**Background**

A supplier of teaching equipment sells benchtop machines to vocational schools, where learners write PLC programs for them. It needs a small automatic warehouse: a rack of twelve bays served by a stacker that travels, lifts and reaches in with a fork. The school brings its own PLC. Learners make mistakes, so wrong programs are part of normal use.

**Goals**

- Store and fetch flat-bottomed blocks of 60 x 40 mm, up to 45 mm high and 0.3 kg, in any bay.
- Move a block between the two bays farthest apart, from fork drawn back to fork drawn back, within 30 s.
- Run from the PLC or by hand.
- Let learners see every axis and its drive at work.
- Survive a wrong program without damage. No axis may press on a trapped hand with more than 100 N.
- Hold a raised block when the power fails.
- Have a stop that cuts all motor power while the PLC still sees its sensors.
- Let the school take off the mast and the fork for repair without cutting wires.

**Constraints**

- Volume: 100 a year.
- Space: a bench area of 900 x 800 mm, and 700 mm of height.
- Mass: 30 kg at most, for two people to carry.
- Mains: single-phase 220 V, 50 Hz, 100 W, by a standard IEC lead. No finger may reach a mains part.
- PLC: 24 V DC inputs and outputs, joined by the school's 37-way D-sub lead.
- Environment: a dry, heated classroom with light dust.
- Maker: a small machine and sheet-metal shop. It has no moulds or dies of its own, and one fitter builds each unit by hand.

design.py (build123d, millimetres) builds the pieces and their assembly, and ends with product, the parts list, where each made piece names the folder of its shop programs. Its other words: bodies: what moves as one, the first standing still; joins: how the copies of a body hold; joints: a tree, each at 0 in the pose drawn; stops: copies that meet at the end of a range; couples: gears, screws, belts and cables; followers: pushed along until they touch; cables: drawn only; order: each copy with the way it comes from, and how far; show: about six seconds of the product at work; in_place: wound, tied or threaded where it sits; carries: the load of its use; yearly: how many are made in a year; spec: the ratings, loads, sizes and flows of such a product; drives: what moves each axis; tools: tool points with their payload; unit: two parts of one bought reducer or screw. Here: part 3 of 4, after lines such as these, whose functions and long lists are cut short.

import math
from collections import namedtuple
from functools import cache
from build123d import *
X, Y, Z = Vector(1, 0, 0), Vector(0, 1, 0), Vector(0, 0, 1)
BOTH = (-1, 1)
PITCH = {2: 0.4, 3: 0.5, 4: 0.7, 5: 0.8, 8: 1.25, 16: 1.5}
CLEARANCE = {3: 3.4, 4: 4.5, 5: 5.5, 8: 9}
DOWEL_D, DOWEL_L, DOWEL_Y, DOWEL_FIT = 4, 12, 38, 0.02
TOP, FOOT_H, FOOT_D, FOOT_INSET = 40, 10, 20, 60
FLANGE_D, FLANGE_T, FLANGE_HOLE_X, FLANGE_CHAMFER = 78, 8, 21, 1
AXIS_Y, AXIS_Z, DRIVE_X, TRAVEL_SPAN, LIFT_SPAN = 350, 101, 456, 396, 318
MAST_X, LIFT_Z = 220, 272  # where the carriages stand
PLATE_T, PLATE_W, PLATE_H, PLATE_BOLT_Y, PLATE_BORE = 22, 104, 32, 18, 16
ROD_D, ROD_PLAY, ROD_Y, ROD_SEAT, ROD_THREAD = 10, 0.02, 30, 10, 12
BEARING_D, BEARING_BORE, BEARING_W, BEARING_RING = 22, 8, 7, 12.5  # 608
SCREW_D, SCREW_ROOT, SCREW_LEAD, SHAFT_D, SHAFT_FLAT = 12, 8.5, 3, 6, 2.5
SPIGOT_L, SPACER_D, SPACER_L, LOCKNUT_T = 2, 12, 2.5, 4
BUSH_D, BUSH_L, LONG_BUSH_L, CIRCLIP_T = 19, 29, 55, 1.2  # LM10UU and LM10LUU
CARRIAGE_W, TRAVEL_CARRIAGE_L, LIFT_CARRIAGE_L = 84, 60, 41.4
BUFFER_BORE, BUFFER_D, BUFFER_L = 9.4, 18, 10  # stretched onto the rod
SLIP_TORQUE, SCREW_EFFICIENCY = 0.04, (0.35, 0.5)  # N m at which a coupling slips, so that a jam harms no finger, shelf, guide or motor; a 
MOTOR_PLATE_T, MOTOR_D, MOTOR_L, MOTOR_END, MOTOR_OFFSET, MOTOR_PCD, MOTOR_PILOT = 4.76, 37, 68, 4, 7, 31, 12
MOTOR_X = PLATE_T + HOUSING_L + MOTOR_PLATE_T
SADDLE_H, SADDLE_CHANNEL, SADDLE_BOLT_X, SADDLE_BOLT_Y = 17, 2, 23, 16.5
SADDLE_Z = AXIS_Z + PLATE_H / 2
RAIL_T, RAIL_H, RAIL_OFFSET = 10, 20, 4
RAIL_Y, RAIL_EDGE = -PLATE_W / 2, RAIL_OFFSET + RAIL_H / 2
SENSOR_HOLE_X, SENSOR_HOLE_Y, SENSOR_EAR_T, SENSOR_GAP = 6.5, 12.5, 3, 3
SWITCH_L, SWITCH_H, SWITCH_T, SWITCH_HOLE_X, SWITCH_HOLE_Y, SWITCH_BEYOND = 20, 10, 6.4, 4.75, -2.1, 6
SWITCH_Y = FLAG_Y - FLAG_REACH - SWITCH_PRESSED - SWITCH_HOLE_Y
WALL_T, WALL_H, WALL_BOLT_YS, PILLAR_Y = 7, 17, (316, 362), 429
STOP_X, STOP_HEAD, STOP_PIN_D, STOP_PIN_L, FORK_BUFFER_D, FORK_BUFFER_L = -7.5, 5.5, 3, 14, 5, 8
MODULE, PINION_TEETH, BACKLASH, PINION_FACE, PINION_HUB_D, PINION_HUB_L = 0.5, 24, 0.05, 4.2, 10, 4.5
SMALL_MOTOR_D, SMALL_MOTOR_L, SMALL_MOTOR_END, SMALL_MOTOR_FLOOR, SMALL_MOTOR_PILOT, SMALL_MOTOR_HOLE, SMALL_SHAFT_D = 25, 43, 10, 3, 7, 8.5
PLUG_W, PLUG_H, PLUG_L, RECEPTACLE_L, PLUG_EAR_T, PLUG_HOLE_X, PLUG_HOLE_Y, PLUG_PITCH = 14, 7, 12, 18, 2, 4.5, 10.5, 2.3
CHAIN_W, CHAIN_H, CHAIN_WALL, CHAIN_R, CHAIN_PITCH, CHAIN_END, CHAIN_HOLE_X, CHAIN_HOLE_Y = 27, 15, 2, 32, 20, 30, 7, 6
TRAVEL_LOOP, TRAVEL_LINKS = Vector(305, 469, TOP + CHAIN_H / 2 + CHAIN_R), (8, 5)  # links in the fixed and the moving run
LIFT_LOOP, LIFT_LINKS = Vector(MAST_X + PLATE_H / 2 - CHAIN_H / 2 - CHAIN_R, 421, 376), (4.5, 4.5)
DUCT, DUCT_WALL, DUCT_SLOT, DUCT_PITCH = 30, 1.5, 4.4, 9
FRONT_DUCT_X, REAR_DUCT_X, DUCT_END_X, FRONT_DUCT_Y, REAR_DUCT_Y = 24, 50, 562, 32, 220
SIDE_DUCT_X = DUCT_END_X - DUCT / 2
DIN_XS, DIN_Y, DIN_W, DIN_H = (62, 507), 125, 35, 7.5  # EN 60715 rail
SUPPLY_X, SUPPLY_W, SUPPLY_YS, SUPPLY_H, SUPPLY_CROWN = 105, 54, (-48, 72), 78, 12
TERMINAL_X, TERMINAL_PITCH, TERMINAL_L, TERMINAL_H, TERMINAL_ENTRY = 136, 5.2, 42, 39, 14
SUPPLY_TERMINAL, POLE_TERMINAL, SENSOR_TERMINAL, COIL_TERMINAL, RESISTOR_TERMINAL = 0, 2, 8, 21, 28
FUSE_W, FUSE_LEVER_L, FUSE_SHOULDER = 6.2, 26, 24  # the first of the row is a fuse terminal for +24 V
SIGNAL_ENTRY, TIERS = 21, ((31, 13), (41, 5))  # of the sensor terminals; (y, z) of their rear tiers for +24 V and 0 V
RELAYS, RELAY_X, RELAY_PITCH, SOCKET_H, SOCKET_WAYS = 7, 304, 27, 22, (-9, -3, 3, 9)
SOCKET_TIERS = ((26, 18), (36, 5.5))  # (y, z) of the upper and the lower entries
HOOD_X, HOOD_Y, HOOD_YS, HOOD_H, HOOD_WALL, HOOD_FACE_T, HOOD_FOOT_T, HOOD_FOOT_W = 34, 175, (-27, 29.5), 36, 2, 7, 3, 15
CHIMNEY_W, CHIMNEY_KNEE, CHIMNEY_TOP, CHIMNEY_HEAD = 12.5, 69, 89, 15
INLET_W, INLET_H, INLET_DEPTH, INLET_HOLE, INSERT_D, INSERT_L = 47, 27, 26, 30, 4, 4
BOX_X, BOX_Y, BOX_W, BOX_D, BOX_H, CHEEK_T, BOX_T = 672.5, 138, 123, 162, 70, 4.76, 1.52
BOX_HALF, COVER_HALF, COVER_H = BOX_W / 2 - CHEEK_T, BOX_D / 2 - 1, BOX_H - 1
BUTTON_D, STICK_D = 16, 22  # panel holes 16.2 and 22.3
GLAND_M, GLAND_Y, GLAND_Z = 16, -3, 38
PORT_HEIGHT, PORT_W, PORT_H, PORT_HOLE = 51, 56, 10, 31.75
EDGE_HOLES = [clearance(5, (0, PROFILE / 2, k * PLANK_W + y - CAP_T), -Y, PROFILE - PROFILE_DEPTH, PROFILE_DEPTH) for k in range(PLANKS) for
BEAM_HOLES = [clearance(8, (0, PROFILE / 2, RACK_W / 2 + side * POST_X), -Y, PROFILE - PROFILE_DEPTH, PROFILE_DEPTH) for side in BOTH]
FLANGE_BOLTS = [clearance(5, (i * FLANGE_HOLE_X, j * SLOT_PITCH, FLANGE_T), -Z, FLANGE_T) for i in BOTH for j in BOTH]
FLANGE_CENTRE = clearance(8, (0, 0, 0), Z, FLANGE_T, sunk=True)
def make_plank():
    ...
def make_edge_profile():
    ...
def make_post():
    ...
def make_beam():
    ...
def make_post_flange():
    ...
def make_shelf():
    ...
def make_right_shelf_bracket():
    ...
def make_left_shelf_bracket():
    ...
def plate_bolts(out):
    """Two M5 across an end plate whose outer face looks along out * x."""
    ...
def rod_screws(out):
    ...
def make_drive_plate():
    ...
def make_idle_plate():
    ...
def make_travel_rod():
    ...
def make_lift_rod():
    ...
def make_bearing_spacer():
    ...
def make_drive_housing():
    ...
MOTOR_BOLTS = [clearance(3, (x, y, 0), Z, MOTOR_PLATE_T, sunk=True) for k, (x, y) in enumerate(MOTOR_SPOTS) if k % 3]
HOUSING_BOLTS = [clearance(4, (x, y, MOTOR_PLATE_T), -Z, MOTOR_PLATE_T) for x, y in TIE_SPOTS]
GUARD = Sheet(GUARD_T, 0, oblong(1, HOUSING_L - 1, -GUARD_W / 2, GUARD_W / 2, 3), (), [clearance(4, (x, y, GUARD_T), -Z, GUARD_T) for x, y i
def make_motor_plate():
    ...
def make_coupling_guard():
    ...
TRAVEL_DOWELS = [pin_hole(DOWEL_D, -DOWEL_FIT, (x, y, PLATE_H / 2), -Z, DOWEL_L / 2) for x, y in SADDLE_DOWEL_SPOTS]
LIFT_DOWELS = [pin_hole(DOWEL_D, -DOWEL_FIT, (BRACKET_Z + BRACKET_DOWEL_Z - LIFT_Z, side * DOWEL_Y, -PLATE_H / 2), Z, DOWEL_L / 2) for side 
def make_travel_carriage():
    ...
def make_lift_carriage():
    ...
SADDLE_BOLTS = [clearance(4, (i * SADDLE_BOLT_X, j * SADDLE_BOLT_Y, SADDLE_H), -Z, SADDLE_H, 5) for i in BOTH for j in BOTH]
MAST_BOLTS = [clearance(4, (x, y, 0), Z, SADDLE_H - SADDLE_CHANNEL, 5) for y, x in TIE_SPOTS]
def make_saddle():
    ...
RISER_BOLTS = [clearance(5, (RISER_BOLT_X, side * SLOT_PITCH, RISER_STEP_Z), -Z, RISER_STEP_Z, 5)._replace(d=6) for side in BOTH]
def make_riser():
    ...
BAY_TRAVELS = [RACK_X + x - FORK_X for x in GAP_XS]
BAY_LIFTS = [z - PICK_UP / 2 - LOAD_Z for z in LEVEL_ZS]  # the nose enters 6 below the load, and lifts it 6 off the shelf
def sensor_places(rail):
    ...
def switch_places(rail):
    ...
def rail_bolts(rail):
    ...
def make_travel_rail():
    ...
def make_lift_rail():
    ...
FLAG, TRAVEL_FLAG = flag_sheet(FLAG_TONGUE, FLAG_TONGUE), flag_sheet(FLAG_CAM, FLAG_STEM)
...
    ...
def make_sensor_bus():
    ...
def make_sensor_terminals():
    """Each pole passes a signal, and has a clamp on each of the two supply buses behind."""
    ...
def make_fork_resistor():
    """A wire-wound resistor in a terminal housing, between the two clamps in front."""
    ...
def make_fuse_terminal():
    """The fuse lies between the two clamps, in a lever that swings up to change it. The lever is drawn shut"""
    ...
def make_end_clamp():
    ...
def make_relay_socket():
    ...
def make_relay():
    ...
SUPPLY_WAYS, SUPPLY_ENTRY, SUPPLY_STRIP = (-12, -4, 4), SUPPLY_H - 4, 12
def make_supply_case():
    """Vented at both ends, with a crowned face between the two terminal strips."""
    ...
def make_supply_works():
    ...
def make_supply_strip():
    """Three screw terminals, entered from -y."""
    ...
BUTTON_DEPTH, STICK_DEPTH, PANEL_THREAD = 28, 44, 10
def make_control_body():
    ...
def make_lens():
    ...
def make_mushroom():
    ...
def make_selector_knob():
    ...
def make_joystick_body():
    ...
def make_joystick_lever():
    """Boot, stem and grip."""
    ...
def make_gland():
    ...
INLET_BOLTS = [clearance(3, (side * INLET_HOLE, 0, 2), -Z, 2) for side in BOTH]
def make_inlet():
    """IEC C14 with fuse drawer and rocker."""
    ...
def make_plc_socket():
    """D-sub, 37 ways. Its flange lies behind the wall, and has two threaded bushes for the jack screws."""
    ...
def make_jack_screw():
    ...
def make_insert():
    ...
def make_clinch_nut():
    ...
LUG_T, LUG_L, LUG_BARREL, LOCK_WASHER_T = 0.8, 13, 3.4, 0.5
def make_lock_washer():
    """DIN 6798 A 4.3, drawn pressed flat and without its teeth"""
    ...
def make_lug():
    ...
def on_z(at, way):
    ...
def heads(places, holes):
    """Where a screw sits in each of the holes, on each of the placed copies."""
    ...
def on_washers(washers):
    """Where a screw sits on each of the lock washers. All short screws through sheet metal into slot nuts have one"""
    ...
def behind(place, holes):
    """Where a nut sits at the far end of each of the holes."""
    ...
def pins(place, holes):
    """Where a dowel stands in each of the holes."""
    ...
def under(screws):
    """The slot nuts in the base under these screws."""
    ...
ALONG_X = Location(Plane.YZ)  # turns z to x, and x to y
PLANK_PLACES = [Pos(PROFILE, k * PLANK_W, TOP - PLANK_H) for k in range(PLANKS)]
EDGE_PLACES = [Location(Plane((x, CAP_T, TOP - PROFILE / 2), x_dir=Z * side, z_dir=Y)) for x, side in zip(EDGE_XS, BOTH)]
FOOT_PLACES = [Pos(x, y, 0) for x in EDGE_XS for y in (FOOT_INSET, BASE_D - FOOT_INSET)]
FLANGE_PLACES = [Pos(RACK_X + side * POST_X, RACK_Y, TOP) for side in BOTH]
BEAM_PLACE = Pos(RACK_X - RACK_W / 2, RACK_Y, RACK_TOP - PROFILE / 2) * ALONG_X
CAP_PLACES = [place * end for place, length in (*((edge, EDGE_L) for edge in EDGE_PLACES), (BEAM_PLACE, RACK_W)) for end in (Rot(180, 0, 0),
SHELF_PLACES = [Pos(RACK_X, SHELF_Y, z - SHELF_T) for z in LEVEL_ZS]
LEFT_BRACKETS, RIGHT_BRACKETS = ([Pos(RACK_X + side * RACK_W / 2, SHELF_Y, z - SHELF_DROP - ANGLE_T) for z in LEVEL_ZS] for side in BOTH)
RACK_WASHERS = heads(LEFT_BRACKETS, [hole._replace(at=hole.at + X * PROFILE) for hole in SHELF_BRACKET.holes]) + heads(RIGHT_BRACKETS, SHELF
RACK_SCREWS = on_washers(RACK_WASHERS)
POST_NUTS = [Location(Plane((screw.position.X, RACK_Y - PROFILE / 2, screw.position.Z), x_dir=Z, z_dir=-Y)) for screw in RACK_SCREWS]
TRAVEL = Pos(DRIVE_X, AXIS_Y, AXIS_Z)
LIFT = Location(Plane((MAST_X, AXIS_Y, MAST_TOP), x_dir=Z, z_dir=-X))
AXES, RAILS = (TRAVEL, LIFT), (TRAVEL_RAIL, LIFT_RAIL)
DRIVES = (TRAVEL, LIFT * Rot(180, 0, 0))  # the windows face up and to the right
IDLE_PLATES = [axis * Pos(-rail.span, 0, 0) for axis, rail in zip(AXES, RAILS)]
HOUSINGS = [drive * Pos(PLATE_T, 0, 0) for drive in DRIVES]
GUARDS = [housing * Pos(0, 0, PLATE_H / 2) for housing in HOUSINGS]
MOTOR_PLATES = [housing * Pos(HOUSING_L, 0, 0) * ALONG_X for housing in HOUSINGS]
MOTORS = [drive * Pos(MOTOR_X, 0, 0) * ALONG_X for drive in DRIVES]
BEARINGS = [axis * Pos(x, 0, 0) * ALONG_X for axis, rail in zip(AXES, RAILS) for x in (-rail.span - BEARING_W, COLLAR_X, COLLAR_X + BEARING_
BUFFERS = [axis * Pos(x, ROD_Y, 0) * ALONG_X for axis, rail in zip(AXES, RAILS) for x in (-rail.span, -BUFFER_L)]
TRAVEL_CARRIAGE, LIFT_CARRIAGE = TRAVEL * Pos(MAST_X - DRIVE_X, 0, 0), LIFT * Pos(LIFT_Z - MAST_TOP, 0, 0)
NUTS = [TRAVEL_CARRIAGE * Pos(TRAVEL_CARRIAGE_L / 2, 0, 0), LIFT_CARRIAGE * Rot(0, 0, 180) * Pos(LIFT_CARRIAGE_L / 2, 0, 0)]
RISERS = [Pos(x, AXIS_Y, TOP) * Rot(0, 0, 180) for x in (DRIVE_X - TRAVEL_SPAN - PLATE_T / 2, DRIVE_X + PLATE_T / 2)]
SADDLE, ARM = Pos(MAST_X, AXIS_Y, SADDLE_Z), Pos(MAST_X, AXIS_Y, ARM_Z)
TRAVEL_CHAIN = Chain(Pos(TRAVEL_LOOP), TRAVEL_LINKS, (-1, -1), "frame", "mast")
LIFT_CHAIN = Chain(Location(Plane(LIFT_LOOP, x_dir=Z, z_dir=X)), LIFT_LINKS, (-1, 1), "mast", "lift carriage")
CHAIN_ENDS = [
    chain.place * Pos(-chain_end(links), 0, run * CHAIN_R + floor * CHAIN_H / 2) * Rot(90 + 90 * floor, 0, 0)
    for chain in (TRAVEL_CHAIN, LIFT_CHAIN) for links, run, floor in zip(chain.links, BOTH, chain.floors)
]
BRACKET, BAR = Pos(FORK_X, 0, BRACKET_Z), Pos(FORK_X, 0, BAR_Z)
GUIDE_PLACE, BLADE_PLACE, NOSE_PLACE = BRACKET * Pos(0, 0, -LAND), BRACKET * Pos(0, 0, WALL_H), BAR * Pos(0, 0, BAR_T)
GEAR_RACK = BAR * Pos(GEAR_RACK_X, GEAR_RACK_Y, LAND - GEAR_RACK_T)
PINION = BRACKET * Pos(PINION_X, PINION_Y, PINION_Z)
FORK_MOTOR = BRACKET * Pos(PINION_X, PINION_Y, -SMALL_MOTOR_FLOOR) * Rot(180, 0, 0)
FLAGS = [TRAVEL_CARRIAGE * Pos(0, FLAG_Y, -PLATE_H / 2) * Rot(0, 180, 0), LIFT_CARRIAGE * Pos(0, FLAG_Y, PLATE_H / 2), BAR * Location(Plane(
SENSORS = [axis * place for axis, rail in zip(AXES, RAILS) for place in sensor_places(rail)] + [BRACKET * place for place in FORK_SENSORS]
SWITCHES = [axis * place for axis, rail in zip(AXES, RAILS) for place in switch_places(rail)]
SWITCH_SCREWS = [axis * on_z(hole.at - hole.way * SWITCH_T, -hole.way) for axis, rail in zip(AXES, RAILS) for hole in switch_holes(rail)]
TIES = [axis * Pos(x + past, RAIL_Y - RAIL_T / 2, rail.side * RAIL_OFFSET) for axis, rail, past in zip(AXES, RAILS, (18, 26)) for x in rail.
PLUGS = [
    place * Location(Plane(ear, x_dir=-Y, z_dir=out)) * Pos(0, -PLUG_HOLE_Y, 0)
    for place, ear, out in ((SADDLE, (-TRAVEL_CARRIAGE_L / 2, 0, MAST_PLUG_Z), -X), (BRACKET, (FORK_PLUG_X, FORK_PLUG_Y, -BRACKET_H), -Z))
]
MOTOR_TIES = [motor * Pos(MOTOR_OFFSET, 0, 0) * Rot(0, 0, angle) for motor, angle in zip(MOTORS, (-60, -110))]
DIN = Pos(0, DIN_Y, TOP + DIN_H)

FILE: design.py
SUPPLY = DIN * Pos(SUPPLY_X, 0, 0)
SUPPLY_STRIPS = [SUPPLY * Pos(0, SUPPLY_YS[0], 0), SUPPLY * Pos(0, SUPPLY_YS[1], 0) * Rot(0, 0, 180)]
FUSE = DIN * Pos(TERMINAL_X + (TERMINAL_PITCH - FUSE_W) / 2, 0, 0)
ROW = [FUSE] + [DIN * Pos(TERMINAL_X + k * TERMINAL_PITCH, 0, 0) for k in range(1, RESISTOR_TERMINAL + 2)]
TERMINAL_PLACES, SIGNAL_PLACES = ROW[1:SENSOR_TERMINAL] + ROW[COIL_TERMINAL:RESISTOR_TERMINAL], ROW[SENSOR_TERMINAL:COIL_TERMINAL]
SENSOR_STRIP, RESISTOR = ROW[SENSOR_TERMINAL] * Pos(-POLE_XS[0], 0, 0), ROW[RESISTOR_TERMINAL] * Pos(TERMINAL_PITCH / 2, 0, 0)
EARTH_TERMINALS = [DIN * Pos(x, 0, 0) for x in EARTH_TERMINAL_XS]
HOOD = Pos(HOOD_X, HOOD_Y, TOP)
INLET = HOOD * Location(Plane((0, 0, HOOD_H / 2), x_dir=-Y, z_dir=-X))
LID = HOOD * Pos(0, 0, CHIMNEY_TOP)
RELAY_PLACES = [DIN * Pos(RELAY_X + k * RELAY_PITCH, 0, 0) for k in range(RELAYS)]

BOX, COVER = (Pos(BOX_X, BOX_Y, TOP + z) for z in (0, PANEL_Z))
CHEEKS = [BOX * Pos(x, 0, 0) * ALONG_X for x in (-BOX_W / 2, BOX_HALF)]
CONTROLS, STICKS = ([BOX * Pos(x, y, COVER_H) for x, y in spots] for spots in (BUTTON_SPOTS, STICK_SPOTS))
PLC_SOCKET = BOX * Location(Plane((0, COVER_HALF, PORT_HEIGHT), x_dir=-X, z_dir=Y))
CLINCH_NUTS = behind(BOX, TRAY_NUTS) + behind(COVER, COVER_NUTS)
# The mounting rail's last screw ties 0 V to earth, and bonds the base through a serrated nut. The edge screws bear and thread on cut metal, and join the planks.
LUG = DIN * Pos(DIN_BOLTS[-1].at)
EARTH_SCREW = LUG * Pos(0, 0, LUG_T + LOCK_WASHER_T)

RISER_SCREWS, FLANGE_SCREWS = heads(RISERS, RISER_BOLTS), heads(FLANGE_PLACES, FLANGE_BOLTS)
CHAIN_SCREWS = heads([CHAIN_ENDS[0], CHAIN_ENDS[3]], CHAIN_BOLTS)
FIELD_WASHERS = heads([BOX], TRAY_BOLTS) + heads([DIN], DIN_BOLTS[:-1])
FIELD_SCREWS = on_washers(FIELD_WASHERS) + [screw for duct in DUCTS for screw in heads([duct.place], duct_bolts(duct))]
HOOD_SCREWS = heads([HOOD], HOOD_BOLTS)
BASE_NUTS_M5, BASE_NUTS_M4 = under(RISER_SCREWS + FLANGE_SCREWS), under(FIELD_SCREWS + CHAIN_SCREWS[:2] + HOOD_SCREWS)

# Locknuts, set screws and the screws of all that moves go in with thread locker
SCREWS = {  # standard, thread, length, places
    "Edge screw": ("ISO4762", 5, 35, heads(EDGE_PLACES, EDGE_HOLES)),
    "Post screw": ("ISO10642", 8, 25, heads(FLANGE_PLACES, [FLANGE_CENTRE])),
    "Beam screw": ("ISO7380", 8, 35, heads([BEAM_PLACE], BEAM_HOLES)),
    "Flange screw": ("ISO7380", 5, 14, FLANGE_SCREWS),
    "Shelf screw": ("ISO7380", 4, 10, RACK_SCREWS),
    "Riser screw": ("ISO4762", 5, 45, RISER_SCREWS),
    "Plate screw": ("ISO4762", 5, 35, heads(IDLE_PLATES[:1], plate_bolts(-1)) + heads([TRAVEL], plate_bolts(1))),
    "Rod screw": ("ISO4762", 5, 16, [screw for axis, idle in zip(AXES, IDLE_PLATES) for screw in heads([axis], rod_screws(1)) + heads([idle], rod_screws(-1))]),
    "Nut screw": ("ISO4762", 4, 12, heads(NUTS, NUT_BOLTS)),
    "Housing screw": ("ISO4762", 4, 50, heads(MOTOR_PLATES, HOUSING_BOLTS)),
    "Motor screw": ("ISO10642", 3, 8, heads(MOTOR_PLATES, MOTOR_BOLTS)),
    "Coupling screw": ("ISO4026", 4, 6, [drive * Pos(x, 0, SHAFT_FLAT + 6) for drive in DRIVES for x in GRUB_XS]),
    "Guard screw": ("ISO7380", 4, 8, heads(GUARDS, GUARD.holes)),
    "Rail screw": ("ISO7380", 4, 16, [screw for axis, rail in zip(AXES, RAILS) for screw in heads([axis], rail_bolts(rail))]),
    "Sensor screw": ("ISO7380", 3, 8, heads(SENSORS, SENSOR_BOLTS)),
    "Switch screw": ("ISO4762", 2, 12, SWITCH_SCREWS),
    "Flag screw": ("ISO7380", 3, 6, heads(FLAGS, FLAG.holes)),
    "Saddle screw": ("ISO4762", 4, 20, heads([SADDLE], MAST_BOLTS + SADDLE_BOLTS)),
    "Arm screw": ("ISO7380", 4, 12, heads([ARM], CHAIN_ARM.holes[:2])),
    "Chain screw": ("ISO7380", 4, 8, CHAIN_SCREWS),
    "Short chain screw": ("ISO7380", 4, 6, heads(CHAIN_ENDS[1:3], CHAIN_BOLTS)),
    "Bracket screw": ("ISO4762", 4, 20, heads([BRACKET], BRACKET_BOLTS)),
    "Block screw": ("ISO4762", 3, 8, heads([BRACKET], BLOCK_BOLTS)),
    "Fork motor screw": ("ISO10642", 3, 6, heads([BRACKET], SMALL_MOTOR_BOLTS)),
    "Pinion screw": ("ISO4026", 3, 3, [PINION * on_z((SMALL_SHAFT_D / 2 - 0.5 + 3, 0, PINION_GRUB.at.Z), X)]),
    "Guide screw": ("ISO4762", 3, 8, heads([GUIDE_PLACE], GUIDE_BOLTS)),
    "Stop screw": ("ISO4762", 3, 8, heads([BAR], STOP_HOLES)),
    "Gear rack screw": ("ISO7380", 3, 10, heads([GEAR_RACK], GEAR_RACK_BOLTS)),
    "Blade screw": ("ISO4762", 3, 30, heads([BRACKET], BLADE_BOLTS)),
    "Nose screw": ("ISO10642", 3, 12, heads([NOSE_PLACE], NOSE.holes)),
    "Receptacle screw": ("ISO7380", 3, 6, heads(PLUGS, RECEPTACLE_BOLTS)),
    "Field screw": ("ISO7380", 4, 6, FIELD_SCREWS),
    "Cheek screw": ("ISO10642", 3, 8, [screw for cheek, out in zip(CHEEKS, BOTH) for screw in heads([cheek], cheek_bolts(out))]),
    "Inlet screw": ("ISO7380", 3, 6, heads([INLET], INLET_BOLTS)),
    "Lid screw": ("ISO7380", 3, 6, heads([LID], MAINS_LID.holes)),
    "Hood screw": ("ISO7380", 4, 8, HOOD_SCREWS),
    "Earth screw": ("ISO7380", 4, 8, [EARTH_SCREW]),
}


def copies(piece, places):
    return [place * piece for place in places]


def screws(name):
    return copies(make_screw(*SCREWS[name][:3]), SCREWS[name][3])


if __name__ == "__main__":
    lens = make_lens()
    assembly = Compound(children=[
        *copies(make_plank(), PLANK_PLACES),  # Plank
        *copies(make_edge_profile(), EDGE_PLACES),  # Edge profile
        *copies(make_cap(), CAP_PLACES),  # Cap
        *copies(make_foot(), FOOT_PLACES),  # Foot
        *copies(make_slot_nut(6, 8), [foot * Pos(0, 0, FOOT_H) * Rot(180, 0, 90) for foot in FOOT_PLACES]),  # Foot nut
        *copies(make_slot_nut(5, 6, 6), BASE_NUTS_M5),  # Slot nut M5
        *copies(make_slot_nut(4, 6), BASE_NUTS_M4),  # Slot nut M4
        under([EARTH_SCREW])[0] * make_slot_nut(4, 6),  # Earth nut-1
        *copies(make_post_flange(), FLANGE_PLACES),  # Post flange
        *copies(make_post(), [flange * Pos(0, 0, FLANGE_T) for flange in FLANGE_PLACES]),  # Post
        *copies(make_slot_nut(4, 8, sprung=True), POST_NUTS),  # Post nut
        BEAM_PLACE * make_beam(),  # Beam-1
        *copies(make_left_shelf_bracket(), LEFT_BRACKETS),  # Left shelf bracket
        *copies(make_right_shelf_bracket(), RIGHT_BRACKETS),  # Right shelf bracket
        *copies(make_shelf(), SHELF_PLACES),  # Shelf
        *copies(make_riser(), RISERS),  # Riser
        *copies(make_drive_plate(), AXES),  # Drive plate
        *copies(make_idle_plate(), IDLE_PLATES),  # Idle plate
        *copies(make_travel_rod(), [IDLE_PLATES[0] * Pos(-ROD_SEAT, side * ROD_Y, 0) * ALONG_X for side in BOTH]),  # Travel rod
        *copies(make_lift_rod(), [IDLE_PLATES[1] * Pos(-ROD_SEAT, side * ROD_Y, 0) * ALONG_X for side in BOTH]),  # Lift rod
        *copies(make_ring(BUFFER_BORE, BUFFER_D, BUFFER_L), BUFFERS),  # Buffer
        DRIVES[0] * make_lead_screw(TRAVEL_SPAN),  # Travel lead screw-1
        DRIVES[1] * make_lead_screw(LIFT_SPAN),  # Lift lead screw-1
        NUTS[0] * make_lead_nut(),  # Travel lead nut-1
        NUTS[1] * make_lead_nut(),  # Lift lead nut-1
        *copies(make_ring(BEARING_BORE, BEARING_RING, BEARING_W), BEARINGS),  # Bearing inner ring
        *copies(make_ring(BEARING_RING + 0.1, BEARING_D, BEARING_W), BEARINGS),  # Bearing outer ring
        *copies(make_clip(7, 14, 0.9, 5.8), [idle * Pos(-BEARING_W - 0.9, 0, 0) * ALONG_X for idle in IDLE_PLATES]),  # Bearing clip
        *copies(make_bearing_spacer(), [axis * Pos(PLATE_T - SPIGOT_L, 0, 0) * ALONG_X for axis in AXES]),  # Bearing spacer
        *copies(make_nut(8, 13, LOCKNUT_T), [axis * Pos(PLATE_T - SPIGOT_L + SPACER_L, 0, 0) * ALONG_X for axis in AXES]),  # Locknut
        *copies(make_drive_housing(), HOUSINGS),  # Drive housing

        *copies(make_coupling(), DRIVES),  # Coupling
        *copies(make_slip_hub(), DRIVES),  # Slip hub
        *copies(make_coupling_guard(), GUARDS),  # Coupling guard
        *copies(make_motor_plate(), MOTOR_PLATES),  # Motor plate
        *copies(make_gearhead_face(), MOTORS),  # Gearhead face
        *copies(make_gearmotor(), MOTORS),  # Gearmotor
        *copies(make_motor_end(), MOTORS),  # Motor end
        *copies(make_motor_shaft(SHAFT_D, 19, 14), MOTORS),  # Motor shaft
        TRAVEL_CARRIAGE * make_travel_carriage(),  # Travel carriage-1
        LIFT_CARRIAGE * make_lift_carriage(),  # Lift carriage-1
        *copies(make_dowel(DOWEL_D, DOWEL_L), pins(TRAVEL_CARRIAGE, TRAVEL_DOWELS) + pins(LIFT_CARRIAGE, LIFT_DOWELS)),  # Dowel
        *copies(make_bushing(BUSH_L), [TRAVEL_CARRIAGE * Pos(i * (TRAVEL_CARRIAGE_L - BUSH_L) / 2, j * ROD_Y, 0) * ALONG_X for i in BOTH for j in BOTH]),  # Bushing
        *copies(make_bushing(LONG_BUSH_L, LIFT_CARRIAGE_L), [LIFT_CARRIAGE * Pos(0, j * ROD_Y, 0) * ALONG_X for j in BOTH]),  # Long bushing
        *copies(make_clip(BUSH_D - 1, 23, CIRCLIP_T, 3), [LIFT_CARRIAGE * Pos(x, j * ROD_Y, 0) * ALONG_X for x in (-LIFT_CARRIAGE_L / 2 - CIRCLIP_T, LIFT_CARRIAGE_L / 2) for j in BOTH]),  # Circlip
        TRAVEL * make_travel_rail(),  # Travel rail-1
        LIFT * make_lift_rail(),  # Lift rail-1
        *copies(make_sensor(), SENSORS),  # Sensor
        *copies(make_limit_switch(), SWITCHES),  # Limit switch
        *copies(make_limit_lever(), SWITCHES),  # Limit lever
        FLAGS[0] * make_travel_flag(),  # Travel flag-1
        *copies(make_flag(), FLAGS[1:]),  # Flag
        *copies(make_cable_tie(), TIES),  # Cable tie
        *copies(make_motor_tie(), MOTOR_TIES),  # Motor tie
        SADDLE * make_saddle(),  # Saddle-1
        ARM * make_chain_arm(),  # Chain arm-1
        *copies(make_chain_end(), CHAIN_ENDS[:2]),  # Travel chain end
        *copies(make_chain_end(), CHAIN_ENDS[2:]),  # Lift chain end
        *copies(make_receptacle(), PLUGS),  # Receptacle
        *copies(make_plug(), PLUGS),  # Plug
        BRACKET * make_fork_bracket(),  # Fork bracket-1
        GUIDE_PLACE * make_guide_block(),  # Guide block-1
        GUIDE_PLACE * make_guide_rail(),  # Guide rail-1
        *copies(make_dowel(STOP_PIN_D, STOP_PIN_L), pins(BRACKET, STOP_PINS)),  # Stop pin
        *copies(make_ring(STOP_PIN_D - 0.2, FORK_BUFFER_D, FORK_BUFFER_L), [BRACKET * Pos(pin.at) for pin in STOP_PINS]),  # Fork buffer
        FORK_MOTOR * make_fork_motor(),  # Fork motor-1
        FORK_MOTOR * make_fork_motor_end(),  # Fork motor end-1
        FORK_MOTOR * Rot(0, 0, -90) * make_motor_shaft(SMALL_SHAFT_D, 12, 8),  # Fork motor shaft-1
        PINION * make_pinion(),  # Pinion-1
        GEAR_RACK * make_gear_rack(),  # Gear rack-1
        BAR * make_fork_bar(),  # Fork bar-1
        BLADE_PLACE * make_fork_blade(),  # Fork blade-1
        NOSE_PLACE * make_fork_nose(),  # Fork nose-1
        BRACKET * make_blade_wall(),  # Blade wall-1
        *copies(make_ring(CLEARANCE[3], WALL_T, WALL_H), [BRACKET * Pos(x, y) for x, y in PILLAR_SPOTS]),  # Blade pillar
        FRONT_DUCT.place * make_duct(FRONT_DUCT),  # Front duct-1
        REAR_DUCT.place * make_duct(REAR_DUCT),  # Rear duct-1
        SIDE_DUCT.place * make_duct(SIDE_DUCT),  # Side duct-1
        FRONT_DUCT.place * make_duct_lid(FRONT_DUCT),  # Front duct lid-1
        REAR_DUCT.place * make_duct_lid(REAR_DUCT),  # Rear duct lid-1
        SIDE_DUCT.place * make_duct_lid(SIDE_DUCT),  # Side duct lid-1
        DIN * make_din_rail(),  # Mounting rail-1
        SUPPLY * make_supply_case(),  # Power supply-1
        SUPPLY * make_supply_works(),  # Supply works-1
        *copies(make_supply_strip(), SUPPLY_STRIPS),  # Supply terminals
        FUSE * make_fuse_terminal(),  # Fuse terminal-1
        *copies(make_terminal(), TERMINAL_PLACES),  # Terminal
        *copies(make_terminal_bar(), TERMINAL_PLACES),  # Terminal bar
        SENSOR_STRIP * make_sensor_terminals(),  # Sensor terminals-1
        *copies(make_terminal_bar(SIGNAL_ENTRY), SIGNAL_PLACES),  # Signal bar
        *copies(make_sensor_bus(), [SENSOR_STRIP * Pos(0, y, z) for y, z in TIERS]),  # Sensor bus
        RESISTOR * make_fork_resistor(),  # Fork resistor-1
        *copies(make_terminal(earthed=True), EARTH_TERMINALS),  # Earth terminal
        *copies(make_terminal_bar(earthed=True), EARTH_TERMINALS),  # Earth terminal bar
        *copies(make_relay_socket(), RELAY_PLACES),  # Relay socket
        *copies(make_relay(), RELAY_PLACES),  # Relay
        RELAY_PLACES[-1] * Pos(RELAY_PITCH / 2 + 4.5, 0, 0) * make_end_clamp(),  # End clamp-1
        BOX * make_box_tray(),  # Box tray-1
        COVER * make_box_cover(),  # Box cover-1
        *copies(make_clinch_nut(), CLINCH_NUTS),  # Clinch nut
        CHEEKS[0] * make_left_cheek(),  # Left cheek-1
        CHEEKS[1] * make_right_cheek(),  # Right cheek-1
        *copies(make_control_body(), CONTROLS[:1]),  # Stop switch
        CONTROLS[0] * make_mushroom(),  # Stop mushroom-1
        *copies(make_control_body(), CONTROLS[1:4]),  # Button switch
        CONTROLS[1] * lens,  # Amber lens-1
        CONTROLS[2] * lens,  # Red lens-1
        CONTROLS[3] * lens,  # Green lens-1
        *copies(make_control_body(), CONTROLS[4:]),  # Selector switch
        CONTROLS[4] * make_selector_knob(),  # Selector knob-1
        *copies(make_joystick_body(), STICKS),  # Joystick switch
        *copies(make_joystick_lever(), STICKS),  # Joystick lever
        *copies(make_nut(BUTTON_D, 19, 4), [place * Pos(0, 0, -BOX_T - 4) for place in CONTROLS]),  # Button nut
        *copies(make_nut(STICK_D, 27, 4), [place * Pos(0, 0, -BOX_T - 4) for place in STICKS]),  # Joystick nut
        CHEEKS[0] * on_z(GLAND_HOLE.at, -Z) * make_gland(),  # Control gland-1
        HOOD * make_mains_hood(),  # Mains hood-1
        *copies(make_insert(), heads([HOOD], INSERT_HOLES)),  # Insert
        INLET * make_inlet(),  # Mains inlet-1
        LID * make_mains_lid(),  # Mains lid-1
        PLC_SOCKET * make_plc_socket(),  # PLC socket-1
        *copies(make_jack_screw(), heads([COVER], PORT_BOLTS)),  # Jack screw
        LUG * make_lug(),  # Earth lug-1
        LUG * Pos(0, 0, LUG_T) * make_lock_washer(),  # Earth washer-1
        *copies(make_lock_washer(), RACK_WASHERS),  # Shelf lock washer
        *copies(make_lock_washer(), FIELD_WASHERS),  # Field lock washer
        *screws("Edge screw"),  # Edge screw
        *screws("Post screw"),  # Post screw
        *screws("Beam screw"),  # Beam screw
        *screws("Flange screw"),  # Flange screw
        *screws("Shelf screw"),  # Shelf screw
        *screws("Riser screw"),  # Riser screw
        *screws("Plate screw"),  # Plate screw
        *screws("Rod screw"),  # Rod screw
        *screws("Nut screw"),  # Nut screw
        *screws("Housing screw"),  # Housing screw
        *screws("Motor screw"),  # Motor screw
        *screws("Coupling screw"),  # Coupling screw
        *screws("Guard screw"),  # Guard screw
        *screws("Rail screw"),  # Rail screw
        *screws("Sensor screw"),  # Sensor screw
        *screws("Switch screw"),  # Switch screw
        *screws("Flag screw"),  # Flag screw
        *screws("Saddle screw"),  # Saddle screw
        *screws("Arm screw"),  # Arm screw
        *screws("Chain screw"),  # Chain screw
        *screws("Short chain screw"),  # Short chain screw
        *screws("Bracket screw"),  # Bracket screw
        *screws("Block screw"),  # Block screw
        *screws("Fork motor screw"),  # Fork motor screw
        *screws("Pinion screw"),  # Pinion screw
        *screws("Guide screw"),  # Guide screw
        *screws("Stop screw"),  # Stop screw
        *screws("Gear rack screw"),  # Gear rack screw
        *screws("Blade screw"),  # Blade screw
        *screws("Nose screw"),  # Nose screw
        *screws("Receptacle screw"),  # Receptacle screw
        *screws("Field screw"),  # Field screw
        *screws("Cheek screw"),  # Cheek screw
        *screws("Inlet screw"),  # Inlet screw
        *screws("Lid screw"),  # Lid screw
        *screws("Hood screw"),  # Hood screw
        *screws("Earth screw"),  # Earth screw
    ])


# ---------------------------------------------------------------- wiring

LAY, BEND = WIRE + 0.1, 3.2 * WIRE  # from wire to wire in a bundle; their bend radius
SIGNAL_WIRE, SENSOR_CORE, SLEEVE = 1.4, 1, 10
SENSORS_OF = {1: (1, 4), 2: (5, 7), 3: (8, 9)}  # travel, lift and fork
# The last four sensor terminals: the second outputs of the fork's sensors, K7's holding line, and its report to the PLC.
BACK_TERMINAL, OUT_TERMINAL, HOLD_TERMINAL, READY_TERMINAL = range(COIL_TERMINAL - 4, COIL_TERMINAL)
POLE_TERMINALS, SENSOR_TERMINALS = range(POLE_TERMINAL, SENSOR_TERMINAL), range(SENSOR_TERMINAL, BACK_TERMINAL)
TRAVEL_TERMINALS, LIFT_TERMINALS, FORK_TERMINALS = ([*POLE_TERMINALS[2 * k - 2:2 * k], *SENSOR_TERMINALS[first - 1:last]] for k, (first, last) in SENSORS_OF.items())
COIL, COMMON, MAKE, BREAK, LOWER = range(5)  # the ways of a socket: the coil's + and one changeover in front, its - and a second changeover behind; a third lies on the lower tier
PLUS, MINUS = 0, 1
FRONT, REAR, ENABLE = -1, 1, RELAYS - 1
MAINS_COLOURS = ("#6b3b1e plastic", "#2458b8 plastic", "#7fb832 plastic")
Stop = namedtuple("Stop", "body at r")


def on(body, *points, shift=Vector(), place=Pos(), r=BEND):
    """Corners of a wire's way, fast to a body."""
    return [Stop(body, (place * Pos(Vector(p) + shift)).position, r) for p in points]


def cable(stops, finish="white plastic", d=WIRE):
    """A wire from the first stop to the last, with a true arc at each corner between."""
    ways = [(b.at - a.at).normalized() for a, b in zip(stops, stops[1:])]
    through = [(stops[0].body, stops[0].at, ways[0])]
    for (body, p, r), before, after in zip(stops[1:], ways, ways[1:]):
        half = math.acos(min(before.dot(after), 1)) / 2
        arc = [(body, p - before * r * math.tan(half), before), (body, p + after * r * math.tan(half), after)]
        if half > 0.5:
            arc.insert(1, (body, p + (after - before).normalized() * (r / math.cos(half) - r), (before + after).normalized()))
        for point in arc:
            if (point[1] - through[-1][1]).length > 0.05:
                through.append(point)
    through.append((stops[-1].body, stops[-1].at, ways[-1]))
    return {"d": d, "finish": finish, "through": [[body, [round(v, 2) for v in p], [round(v, 3) + 0 for v in way]] for body, p, way in through]}


def lane(k, side=1, size=3, lay=LAY):
    """Where wire k lies in a square bundle, apart from the others along whichever axis the bundle runs."""
    (row, column), middle = divmod(k, size), (size - 1) / 2
    return Vector((row + column) % size - middle, row - middle, side * (middle - column)) * lay


def slot_near(duct, x):
    return min((duct.place.position.X + at for at in duct_slots(duct)), key=lambda at: abs(at - x))


def to_duct(entry, side, k):
    """From the bottom of a terminal's entry, through the nearest slot of the front (-1) or rear (1) duct, to lane k in it."""
    duct = REAR_DUCT if side > 0 else FRONT_DUCT
    x, y, z = slot_near(duct, entry.X), duct.place.position.Y, TOP + 8.3 + k % 4 * LAY
    out = DIN_Y + side * min(abs(entry.Y - DIN_Y) + 18, 48)
    return on("frame", entry, (entry.X, out, entry.Z), (x, y - side * (DUCT / 2 + 14), z), (x, y + side * (k // 4 - 3.5) * LAY, z))


def terminal(n, side):
    return to_duct(ROW[n].position + Vector(0, side * TERMINAL_BAR, SIGNAL_ENTRY if ROW[n] in SIGNAL_PLACES else TERMINAL_ENTRY), side, n)


def bus(n, pole):
    """The clamp for +24 V or 0 V behind sensor terminal n."""
    y, z = TIERS[pole]
    return to_duct(ROW[n].position + Vector(0, y - 4, z), REAR, n + 4 * pole + 5)


def socket(relay, way, side, k):
    y, z = SOCKET_TIERS[way // LOWER]
    return to_duct(RELAY_PLACES[relay].position + Vector(SOCKET_WAYS[way % LOWER], side * (y - 3), z), side, k)


def link(start, end):
    """Along a duct, from one entry to another."""
    return cable(start + end[::-1])


def supply_entry(strip, way):
    """Level out of a terminal of the supply, to beside its end."""
    return on("frame", (SUPPLY_WAYS[way], 3, SUPPLY_ENTRY), (SUPPLY_WAYS[way], -13, SUPPLY_ENTRY), place=SUPPLY_STRIPS[strip])


def through_chain(chain, y, z):
    """Along a chain from end link to end link, y beside and z outside its centre line."""
    r, (fixed, moving) = CHAIN_R + z, (-links * CHAIN_PITCH for links in chain.links)
    return on(chain.fixed, (fixed, y, -r), place=chain.place) + on(chain.moving, (r, y, -r), (r, y, r), (moving, y, r), place=chain.place, r=r)


def chain_strands(chain):
    """The links between the two end links bend as the axis moves, so their cheeks and cross bars are drawn as strands"""
    cheek, bar = CHAIN_H / 2, (CHAIN_W - CHAIN_H) / 3
    section = [(i * (CHAIN_W - cheek) / 2, j * cheek / 2, cheek) for i in BOTH for j in BOTH] + [(i * bar, j * (CHAIN_H - bar) / 2, bar) for i in (-1, 0, 1) for j in BOTH]
    return [cable(through_chain(chain, y, z), "black plastic", d - 0.1) for y, z, d in section]


def rail_leads(k, body):
    """Screw axis k. The ends of the wires that come along its rail, each with its shift in the bundle; and the links that lead one pole through both limit switches."""
    axis, rail = AXES[k], RAILS[k]
    front, side = RAIL_Y - RAIL_T, rail.side
    y, z, tab = front - BUNDLE - 0.1, side * RAIL_OFFSET, MOTOR_L + TAB_H
    past_housing = [
        [(PLATE_T + 4, y, z), (PLATE_T + 18, -46, -21), (PLATE_T + 28, 20, -21), (MOTOR_X + 5, 26, -21)],
        [(PLATE_T + 6, y, z), (MOTOR_X - 8, -41, 0), (MOTOR_X + 8, -39, 0), (MOTOR_X + 9, -24, 20), (MOTOR_X + 20, 2, 24)],
    ][k]

    def motor(n):
        x = MOTOR_OFFSET + BOTH[n] * TAB
        tied = on(body, *(((MOTOR_D + LAY) / 2, BOTH[n] * LAY / 2, along) for along in (MOTOR_L / 2, tab + 9)), place=MOTOR_TIES[k])
        return on(body, *past_housing, shift=lane(n, side), place=axis) + tied + on(body, (x, 0, tab + 9), (x, 0, tab), place=MOTORS[k])

    def switch(place, way):
        x, level = place.position.X + 4 * way, place.position.Z
        return on(body, (x + 14 * way, y, z), shift=lane(1, side), place=axis) + on(body, (x, front - 10, level), (x, SWITCH_Y - SWITCH_H / 2, level), place=axis)

    far, near = switch_places(rail)
    leads = [motor(0), switch(far, -1)]
    for place in sensor_places(rail):
        x, level = place.position.X, place.position.Z + 3 * side
        leads.append(on(body, (x - 18, y, z), shift=lane(len(leads), side), place=axis) + on(body, (x, y - 2, level), (x, RAIL_Y, level), place=axis))
    links = [cable(switch(far, 1)[::-1] + switch(near, -1)), cable(switch(near, 1)[::-1] + motor(1))]
    return [(lead, (axis * Pos(lane(n, side))).position - axis.position) for n, lead in enumerate(leads)], links


def sheath_end(n):
    """Where the lead of terminal n's sensor is stripped, between two fingers of the rear duct."""
    x, _, z = terminal(n, REAR)[-1].at
    return Vector(x, REAR_DUCT_Y - (DUCT - DUCT_WALL) / 2, z)


def sensor_cores():
    """From there to the output's terminal and the two buses; the fork's sensors have a second output."""
    ends = [(n, end) for n in SENSOR_TERMINALS for end in (terminal(n, REAR), bus(n, PLUS), bus(n, MINUS))]
    ends += [(n, terminal(second, REAR)) for n, second in zip(SENSOR_TERMINALS[-2:], (BACK_TERMINAL, OUT_TERMINAL))]
    return [cable(on("frame", end[0].at, end[1].at, sheath_end(n) - Y * 12, sheath_end(n), r=3.2 * SENSOR_CORE), d=SENSOR_CORE) for n, end in ends]


def into_field(n, x):
    """From terminal n along the rear duct, and out through the gap in its back wall at x."""
    way = terminal(n, REAR)
    if n in SENSOR_TERMINALS:
        way = on("frame", sheath_end(n)) + way[-1:]
    return way + on("frame", (x, way[-1].at.Y, way[-1].at.Z), (x, REAR_DUCT_Y + DUCT / 2 + 10, way[-1].at.Z))


def plug_ends(k, n, count):
    """Where lead n of count enters plug k, and where it leaves the receptacle."""
    return [(PLUGS[k] * Pos(x, (n - (count - 1) / 2) * PLUG_PITCH, PLUG_H / 2)).position for x in (PLUG_MOUTH - PLUG_L, RECEPTACLE_L / 2)]


def fork_leads():
    """From the fork's receptacle to its motor, and up through the deck to its two sensors."""
    tab, hole, starts = SMALL_MOTOR_L + TAB_H, (BRACKET * Pos(LEAD_HOLE.at)).position, [plug_ends(1, n, len(FORK_TERMINALS))[1] for n in range(len(FORK_TERMINALS))]
    leads = [
        on("lift carriage", start, start - Y * (11.5 + pole)) + on("lift carriage", (0, pole * TAB, tab + 10), (0, pole * TAB, tab), place=FORK_MOTOR)
        for start, pole in zip(starts, BOTH)
    ]
    for start, sensor, side in zip(starts[2:], SENSORS[-2:], BOTH):
        rise = [(hole.X - side * PLUG_PITCH / 2, hole.Y, z) for z in (start.Z, hole.Z + 9)]
        leads.append(on("lift carriage", start, *rise) + on("lift carriage", *((0, SENSOR_EAR + out, SENSOR_EAR_T / 2) for out in (10, 0)), place=sensor))
    return [cable(lead) for lead in leads]


def field_wires():
    """All that goes to the three axes."""
    (travel, travel_links), (lift, lift_links), wires = rail_leads(0, "frame"), rail_leads(1, "mast"), []
    rail_y = AXIS_Y + RAIL_Y - RAIL_T - BUNDLE - 0.1
    for n, (lead, shift) in enumerate(travel):
        x = FIELD_ENTRY[0] + 7 + shift.X
        rise = on("frame", (x - 12, rail_y - 18, TOP + 22 + shift.Z), (x - 12, rail_y + shift.Y, AXIS_Z - RAIL_OFFSET + shift.Z))
        wires.append(cable(into_field(TRAVEL_TERMINALS[n], x) + (rise[:1] + lead[1:] if n == 1 else rise + lead)))

    def to_mast(n):
        """Under the travel unit and through its chain; and the wire's y and z as it leaves the chain."""
        y, z = (n // 3 - 1) * LAY, (n % 3 - 1) * LAY
        x, low = FIELD_ENTRY[1] - 10 - y, TRAVEL_LOOP.Z - CHAIN_R - z
        under = on("frame", (x, rail_y - 15, low), (x, TRAVEL_LOOP.Y + y, low))
        return into_field((LIFT_TERMINALS + FORK_TERMINALS)[n], x) + under + through_chain(TRAVEL_CHAIN, y, z)[:-1], TRAVEL_LOOP.Y + y, TRAVEL_LOOP.Z + CHAIN_R + z

    turn_x, beside, level = LIFT_LOOP.X - CHAIN_R, MAST_X - TRAVEL_CARRIAGE_L / 2 - BUNDLE - 0.1, SADDLE_Z + SADDLE_H / 2
    for n, (lead, shift) in enumerate(lift):
        (way, y, z), (plug, receptacle) = to_mast(n), plug_ends(0, n, len(lift))
        way += on("mast", (turn_x + TRAVEL_LOOP.Y - y, y, z), (turn_x + TRAVEL_LOOP.Y - y, LIFT_LOOP.Y + 22, z), (plug.X, AXIS_Y + PLATE_W / 2 + 8, plug.Z), plug)
        to_rail = on("mast", receptacle, receptacle - Y * 16) + on("mast", (beside, rail_y, level), (MAST_X - RAIL_OFFSET, rail_y, level), shift=shift)
        wires += [cable(way), cable(to_rail + lead)]
    for n in range(len(FORK_TERMINALS)):
        (way, y, z), (plug, _) = to_mast(len(lift) + n), plug_ends(1, n, len(FORK_TERMINALS))
        *loop, down = through_chain(LIFT_CHAIN, (n - 1.5) * LAY, 0)
        x = turn_x + TRAVEL_LOOP.Z + CHAIN_R - z
        way += on("mast", (x, y, z), (x, y, z + 35), (turn_x, down.at.Y, z + 90))
        wires.append(cable(way + loop + on("lift carriage", (down.at.X, down.at.Y, plug.Z), (plug.X, down.at.Y, plug.Z), plug)))
    return wires + fork_leads() + travel_links + lift_links + sensor_cores()


def control_wires():
    """Within the box, and from there through the side duct to the terminals. The gland grips them in a shrunk sleeve."""
    y, z, low, middle, turn = BOX_Y + GLAND_Y, TOP + GLAND_Z, TOP + 14, BOX_X - 3, DUCT_END_X + 12
    stop, amber, red, green, selector = ([place.position + Vector(x, dy, -BUTTON_DEPTH) for x, dy in ((3.5, 0), (-3.5, -2), (-3.5, 2))] for place in CONTROLS)  # in, then out
    sticks = [place.position - Z * STICK_DEPTH for place in STICKS]
    contacts = [stick + way * 6 for stick, ways in zip(sticks, ((X, -X, Y, -Y), (Y, -Y))) for way in ways]  # one for each of K1 to K6

    def pin(n, row):
        return on("frame", *((2.77 * (5 - n), 1.42 * row, -depth) for depth in (8, 32)), place=PLC_SOCKET)

    def below(point, level):
        return on("frame", (point.X, point.Y, level), point)

    looped = [(amber[0], red[0]), (stop[1], green[0]), (green[0], selector[0]), (selector[1], sticks[1]), (sticks[1], sticks[0])]
    wires = [cable(below(a, level)[::-1] + below(b, level), d=SIGNAL_WIRE) for a, b in looped for level in [min(a.Z, b.Z) - 9]]
    for n, point in enumerate([selector[2], stop[0], red[0], amber[1], red[1], *contacts]):
        start, level = pin(n, -1), point.Z - 7 - n % 3 * SIGNAL_WIRE
        wires.append(cable(start + on("frame", (start[0].at.X, start[1].at.Y - 16, level)) + below(point, level), d=SIGNAL_WIRE))

    from_controls = [
        (stop[0], bus(BACK_TERMINAL, PLUS)), (amber[0], bus(BACK_TERMINAL, MINUS)), (stop[1], terminal(HOLD_TERMINAL, REAR)),
        *((point, terminal(n, REAR)) for n, point in enumerate([*contacts, green[1]], COIL_TERMINAL)),
    ]
    from_socket = [terminal(READY_TERMINAL, REAR), *(terminal(n, FRONT) for n in SENSOR_TERMINALS)]
    runs = [(below(point, low)[::-1], True, end) for point, end in from_controls] + [(pin(k, 1), False, end) for k, end in enumerate(from_socket)]

    def through_gland(k, rising):
        way = [(middle, y, low)] * rising + [(middle, y, z), (turn, y, z), (turn, CONTROL_ENTRY, low), (SIDE_DUCT_X, CONTROL_ENTRY, low)]
        return on("frame", *way, shift=lane(k, size=5, lay=SIGNAL_WIRE + 0.1))

    for k, (start, rising, end) in enumerate(runs):
        way = through_gland(k, rising)
        wires.append(cable(start + way + on("frame", (way[-1].at.X, end[-1].at.Y, end[-1].at.Z)) + end[::-1], d=SIGNAL_WIRE))
    return wires + [cable(on("frame", (BOX_X - BOX_HALF + 8, y, z), (turn + 11, y, z)), d=SLEEVE)]


def mains_wires():
    """Within the hood: live and neutral from the inlet to the supply, and earth by way of the two earth terminals."""
    back, y, level = HOOD_X + INLET_DEPTH, HOOD_Y + (CHIMNEY_Y + HOOD_YS[1]) / 2, TOP + DIN_H + TERMINAL_ENTRY
    earth_in, earth_out = (Vector(x, DIN_Y + TERMINAL_BAR, level) for x in EARTH_TERMINAL_XS)
    wires = [cable(on("frame", (back, HOOD_Y - 10, level), (earth_in.X, HOOD_Y - 10, level), earth_in), MAINS_COLOURS[2])]
    for n, colour in enumerate(MAINS_COLOURS):
        end, outward = supply_entry(1, n)[0].at, (2 - n) * LAY
        x, top = earth_out.X - outward, end.Z + outward
        knee = TOP + CHIMNEY_KNEE - (x - HOOD_X - HOOD_L + CHIMNEY_W) * math.tan(math.radians(22.5))
        start = [earth_out, (x, y, level)] if n == 2 else [(at, along, level - 7) for at, along in ((back, HOOD_Y + 10 - 10 * n), (x, HOOD_Y + 10 - 10 * n), (x, y))]
        wires.append(cable(on("frame", *start, (x, y, knee), (x + top - knee, y, top), (end.X - 8, y, top), (end.X, y, end.Z), end), colour))
    return wires


def earth_link():
    """From the 0 V bus, through the rear and the side duct, to the lug on the mounting rail."""
    start, x = bus(READY_TERMINAL, MINUS), SIDE_DUCT_X - 6
    slot = SIDE_DUCT_Y + min(duct_slots(SIDE_DUCT), key=lambda at: abs(SIDE_DUCT_Y + at - DIN_Y))
    way = on("frame", (x, start[-1].at.Y, start[-1].at.Z), (x, slot, TOP + 10), (SIDE_DUCT_X - DUCT / 2 - 3, slot, TOP + 10))
    return cable(start + way + on("frame", *((LUG_L + out, 0, LUG_BARREL / 2) for out in (8, 0)), place=LUG))


def motor_feed():
    """From behind the fuse, round through the side duct, to K7."""
    start, end = terminal(SUPPLY_TERMINAL + PLUS, REAR), socket(ENABLE, COMMON, FRONT, SUPPLY_TERMINAL + PLUS)
    return link(start + on("frame", *((SIDE_DUCT_X + 6, way[-1].at.Y, way[-1].at.Z) for way in (start, end))), end)


def relay_wires():
    """K7 passes the motors' supply to K1 to K4, and through the resistor to K5 and K6; each of these puts one motor pole on it or on 0 V."""
    wires = []
    for pole in (PLUS, MINUS):
        start, end = supply_entry(0, pole), terminal(SUPPLY_TERMINAL + pole, FRONT)
        x, (_, y, z) = slot_near(FRONT_DUCT, start[0].at.X), end[-1].at
        wires += [cable(start + on("frame", (x, start[1].at.Y, z), (x, y, z)) + end[::-1]), link(terminal(SUPPLY_TERMINAL + pole, REAR), bus(OUT_TERMINAL, pole))]
    to_sockets = [
        *((COIL_TERMINAL + relay, relay, COIL, FRONT) for relay in range(RELAYS)), *((n, relay, COMMON, FRONT) for relay, n in enumerate(POLE_TERMINALS)),
        (SUPPLY_TERMINAL + MINUS, 0, BREAK, FRONT), (RESISTOR_TERMINAL, 0, MAKE, FRONT), (RESISTOR_TERMINAL + 1, 4, MAKE, FRONT),
        (HOLD_TERMINAL, ENABLE, COMMON, REAR), (COIL_TERMINAL + ENABLE, ENABLE, MAKE, REAR), (READY_TERMINAL, ENABLE, LOWER + MAKE, FRONT),
        (SENSOR_TERMINALS[-2], 0, COIL, REAR), (OUT_TERMINAL, 4, COIL, REAR), (BACK_TERMINAL, 5, COIL, REAR),
    ]
    wires += [link(terminal(n, side), socket(relay, way, side, n)) for n, relay, way, side in to_sockets]
    wires += [link(bus(HOLD_TERMINAL, MINUS), socket(2, COIL, REAR, 0)), link(socket(5, BREAK, FRONT, 13), socket(ENABLE, LOWER + COMMON, FRONT, 13))]
    looped = [((0, 1, 2, 3, ENABLE), MAKE, FRONT), ((4, 5), MAKE, FRONT), (range(ENABLE), BREAK, FRONT), ((0, 1), COIL, REAR), ((2, 3, ENABLE), COIL, REAR)]
    return wires + [link(*(socket(relay, way, side, 4 * way + pair[0] % 2) for relay in pair)) for relays, way, side in looped for pair in zip(relays, relays[1:])]


def wiring():
    return [*mains_wires(), earth_link(), motor_feed(), *relay_wires(), *field_wires(), *control_wires(), *chain_strands(TRAVEL_CHAIN), *chain_strands(LIFT_CHAIN)]


# ---------------------------------------------------------------- product

def made(folder, material, finish):
    return {"folder": folder, "material": material, "finish": finish}


def bought(name, finish, material, grams, threads=(), **more):
    return {"bought": name, "finish": finish, "material": material, "grams": grams, **({"threads": list(threads)} if threads else {}), **more}


def thread(male, d, pitch, start, end):
    return {"male": male, "d": d, "pitch": pitch, "from": list(start), "to": list(end)}


def threads(holes):
    return [thread(False, hole.thread, PITCH[hole.thread], hole.at, hole.at + hole.way * hole.thread_depth) for hole in holes]


def slot_nut(m, slot, grams, kind="T-slot nut"):
    return bought(f"{kind} M{m} for slot {slot}", "zinc steel", "steel", grams, [thread(False, m, PITCH.get(m, 1), (0, 0, -0.5), (0, 0, {6: -5.2, 8: -6}[slot]))])


def panel_thread(d):
    return [thread(True, d, 1, (0, 0, 0), (0, 0, -PANEL_THREAD))]


def named(piece, *numbers):
    """Copies by number, or by ranges of numbers."""
    return [f"{piece}-{n}" for item in numbers for n in (range(item[0], item[1] + 1) if isinstance(item, tuple) else [item])]


def put(names, way, travel=30):
    return {"put": [names] if isinstance(names, str) else names, "from": [round(v, 3) for v in way], "travel": travel}

def drive_in(name, *numbers):
    """Steps that drive these screws along their own axes."""
    _, _, length, places = SCREWS[name]
    by_way = {}
    for copy in named(name, *(numbers or [(1, len(places))])):
        by_way.setdefault(tuple(round(v, 3) + 0 for v in Plane(places[int(copy.rpartition("-")[2]) - 1]).z_dir), []).append(copy)
    return [put(names, way, length + 1) for way, names in by_way.items()]


def press_in(first, last):
    """Steps that press these clinch nuts into their sheet."""
    return [put(f"Clinch nut-{n}", Plane(CLINCH_NUTS[n - 1]).z_dir, 5) for n in range(first, last + 1)]


def group(name, *steps):
    return {"group": name, "steps": list(steps)}


def share(k, each):
    """The copies of axis k."""
    return ((k - 1) * each + 1, k * each)


FLAG_OF = {1: "Travel flag-1", 2: "Flag-1", 3: "Flag-2"}


def sensor_screws(k):
    return (2 * SENSORS_OF[k][0] - 1, 2 * SENSORS_OF[k][1])


def axis_steps(k, axis):
    """Builds a screw axis aside: 1 is the travel unit, 2 the mast."""
    along, window, rail = Plane(AXES[k - 1]).x_dir, Plane(DRIVES[k - 1]).z_dir, RAILS[k - 1]
    hang, length = Plane(AXES[k - 1]).z_dir * rail.side, rail.span + 80
    bearing = [named("Bearing inner ring", n) + named("Bearing outer ring", n) for n in range(3 * k - 2, 3 * k + 1)]
    bushings = {
        1: [put(named("Bushing", 1, 2), -along, 35), put(named("Bushing", 3, 4), along, 35)],
        2: [put(named("Long bushing", 1, 2), along, 60), put(named("Circlip", 1, 2), -along, 10), put(named("Circlip", 3, 4), along, 10)],
    }[k]
    return [
        group(
            f"{axis} rail", put(f"{axis} rail-1", Z), put(named("Sensor", SENSORS_OF[k]), Y), *drive_in("Sensor screw", sensor_screws(k)),
            *(put([f"Limit switch-{n}", f"Limit lever-{n}"], hang) for n in (2 * k - 1, 2 * k)), *drive_in("Switch screw", share(k, 4)),
        ),
        group(f"{axis} motor", put(f"Motor plate-{k}", Z), put([f"{part}-{k}" for part in ("Gearhead face", "Gearmotor", "Motor end", "Motor shaft")], along), *drive_in("Motor screw", share(k, 4))),
        group(
            f"{axis} unit", put(f"{axis} carriage-1", Z), put(named("Dowel", share(k, 2)), -hang, 10), *bushings, put(FLAG_OF[k], hang), *drive_in("Flag screw", share(k, 2)),
            put([f"{axis} lead screw-1", f"{axis} lead nut-1"], along * -rail.side, length), *drive_in("Nut screw", share(k, 4)),
            put(bearing[0], -along), put(f"Bearing clip-{k}", -Y, 15), put(named(f"{axis} rod", 1, 2), along, length),
            put(f"Buffer-{2 * k - 1}", -along), put(f"Buffer-{2 * k}", along), put(f"Idle plate-{k}", -along), put(f"Drive plate-{k}", along, 60), *drive_in("Rod screw", share(k, 4)),
            put(bearing[1], along, 45), put(bearing[2], along, 40), put(f"Bearing spacer-{k}", along), put(f"Locknut-{k}", along),
            put(f"Drive housing-{k}", along), put([f"Coupling-{k}", f"Slip hub-{k}"], along, 35), put(f"@{axis} motor", along), *drive_in("Housing screw", share(k, 4)),
            *drive_in("Coupling screw", share(k, 2)), put(f"Coupling guard-{k}", window), *drive_in("Guard screw", share(k, 4)),
            put(f"@{axis} rail", -Y), *drive_in("Rail screw", share(k, 2)),
        ),
    ]


def axis_frame(k, axis):
    """What stands still while the axis moves."""
    single = ("Drive plate", "Idle plate", "Drive housing", "Coupling guard", "Motor plate", "Gearhead face", "Gearmotor", "Motor end", "Motor tie")
    several = {"Buffer": 2, "Bearing outer ring": 3, "Limit switch": 2, "Rod screw": 4, "Housing screw": 4, "Motor screw": 4, "Guard screw": 4, "Rail screw": 2, "Switch screw": 4}
    return [
        *(f"{piece}-{k}" for piece in single), *(copy for piece, each in several.items() for copy in named(piece, share(k, each))),
        f"{axis} rail-1", *named(f"{axis} rod", 1, 2), *named("Sensor", SENSORS_OF[k]), *named("Sensor screw", sensor_screws(k)), *named("Cable tie", SENSORS_OF[k]),
    ]


def axis_rotor(k, axis):
    single = ("Bearing clip", "Bearing spacer", "Locknut", "Coupling", "Slip hub", "Motor shaft")
    return [f"{axis} lead screw-1", *(f"{piece}-{k}" for piece in single), *named("Bearing inner ring", share(k, 3)), *named("Coupling screw", share(k, 2))]


def axis_slider(k, axis):
    return [f"{axis} carriage-1", f"{axis} lead nut-1", FLAG_OF[k], *named("Dowel", share(k, 2)), *named("Nut screw", share(k, 4)), *named("Flag screw", share(k, 2))]


def every(*names):
    return [copy for name in names for copy in named(name, (1, len(SCREWS[name][3])))]


def visit(column, level, lift=0):
    return {"travel": BAY_TRAVELS[column], "lift": round(BAY_LIFTS[level] + lift, 2)}


MILLED, EXTRUDED, FOLDED = "aluminium 6061-T6", "aluminium 6063-T6", "aluminium 5052-H32"
BRIGHT, BLACK, WHITE = "#dcdde0 anodised aluminium", "#1a1a1c anodised aluminium", "white plastic"
GEARMOTOR = "geared DC motor 37 mm, 24 V 5 W, 16 ohm, 10:1, 400 rpm"
FORK_GEARMOTOR = "geared DC motor 25 mm, 24 V 2 W, 48 ohm, 100:1, 60 rpm"
SLIP_COUPLING = f"friction slip coupling 20 x 25, bores 6, set to {SLIP_TORQUE} N m"
SENSOR_STRIP_NAME, EARTH_TERMINAL = "three-level sensor terminal block, 13 poles, 24 V 10 A", "earth terminal 2.5 mm2 for the rail"
POWER_SUPPLY, TERMINAL = "rail power supply 220 V to 24 V 100 W", "rail terminal 2.5 mm2, 24 A"
RELAY, BUTTON = "plug-in relay with socket, 24 V coil, 4 changeovers 5 A, with diode", "push button 16 mm, 24 V 3 A"
STOP, SELECTOR, JOYSTICK = "emergency stop switch 16 mm, latching, 24 V 3 A", "selector switch 16 mm, 24 V 3 A", "joystick switch 22 mm, 4 ways, 24 V 3 A"
LIMIT, GUIDE = "lever microswitch 24 V 5 A, normally closed, with bypass diode", "miniature linear guide MGN9H, 150 long"
DUCT_GREY = "#c4c4c8 plastic"
BLACK_SCREWS = ("Housing screw", "Blade screw", "Cheek screw")
SCREW_SPEED, FORK_SPEED = 400 * SCREW_LEAD / 60, round(50 * math.pi * MODULE * PINION_TEETH / 60)
THRUST, PUSH = (round(2000 * math.pi * SLIP_TORQUE * efficiency / SCREW_LEAD) for efficiency in SCREW_EFFICIENCY)

product = {
    "name": "Training stacker storage system",
    "yearly": 100,
    "pieces": {
        # Planks and 30 x 30 profiles are stock system profiles. They come anodised, and are drilled after that.
        "Plank": made("plank", EXTRUDED, BRIGHT),
        "Edge profile": made("edge_profile", EXTRUDED, BRIGHT),
        "Post": made("post", EXTRUDED, BRIGHT),
        "Beam": made("beam", EXTRUDED, BRIGHT),
        "Post flange": made("post_flange", MILLED, BLACK),
        "Shelf": made("shelf", FOLDED, "white paint"),
        "Left shelf bracket": made("left_shelf_bracket", "mild steel S235", "black paint"),
        "Right shelf bracket": made("right_shelf_bracket", "mild steel S235", "black paint"),
        "Riser": made("riser", MILLED, BRIGHT),
        "Drive plate": made("drive_plate", MILLED, BRIGHT),
        "Idle plate": made("idle_plate", MILLED, BRIGHT),
        "Bearing spacer": made("bearing_spacer", "free-cutting steel 11SMnPb30", "blackened steel"),
        "Drive housing": made("drive_housing", MILLED, BLACK),
        "Coupling guard": made("coupling_guard", "acrylic", "clear"),
        "Motor plate": made("motor_plate", FOLDED, BLACK),
        "Travel carriage": made("travel_carriage", MILLED, BRIGHT),
        "Lift carriage": made("lift_carriage", MILLED, BRIGHT),
        "Travel rail": made("travel_rail", EXTRUDED, BLACK),
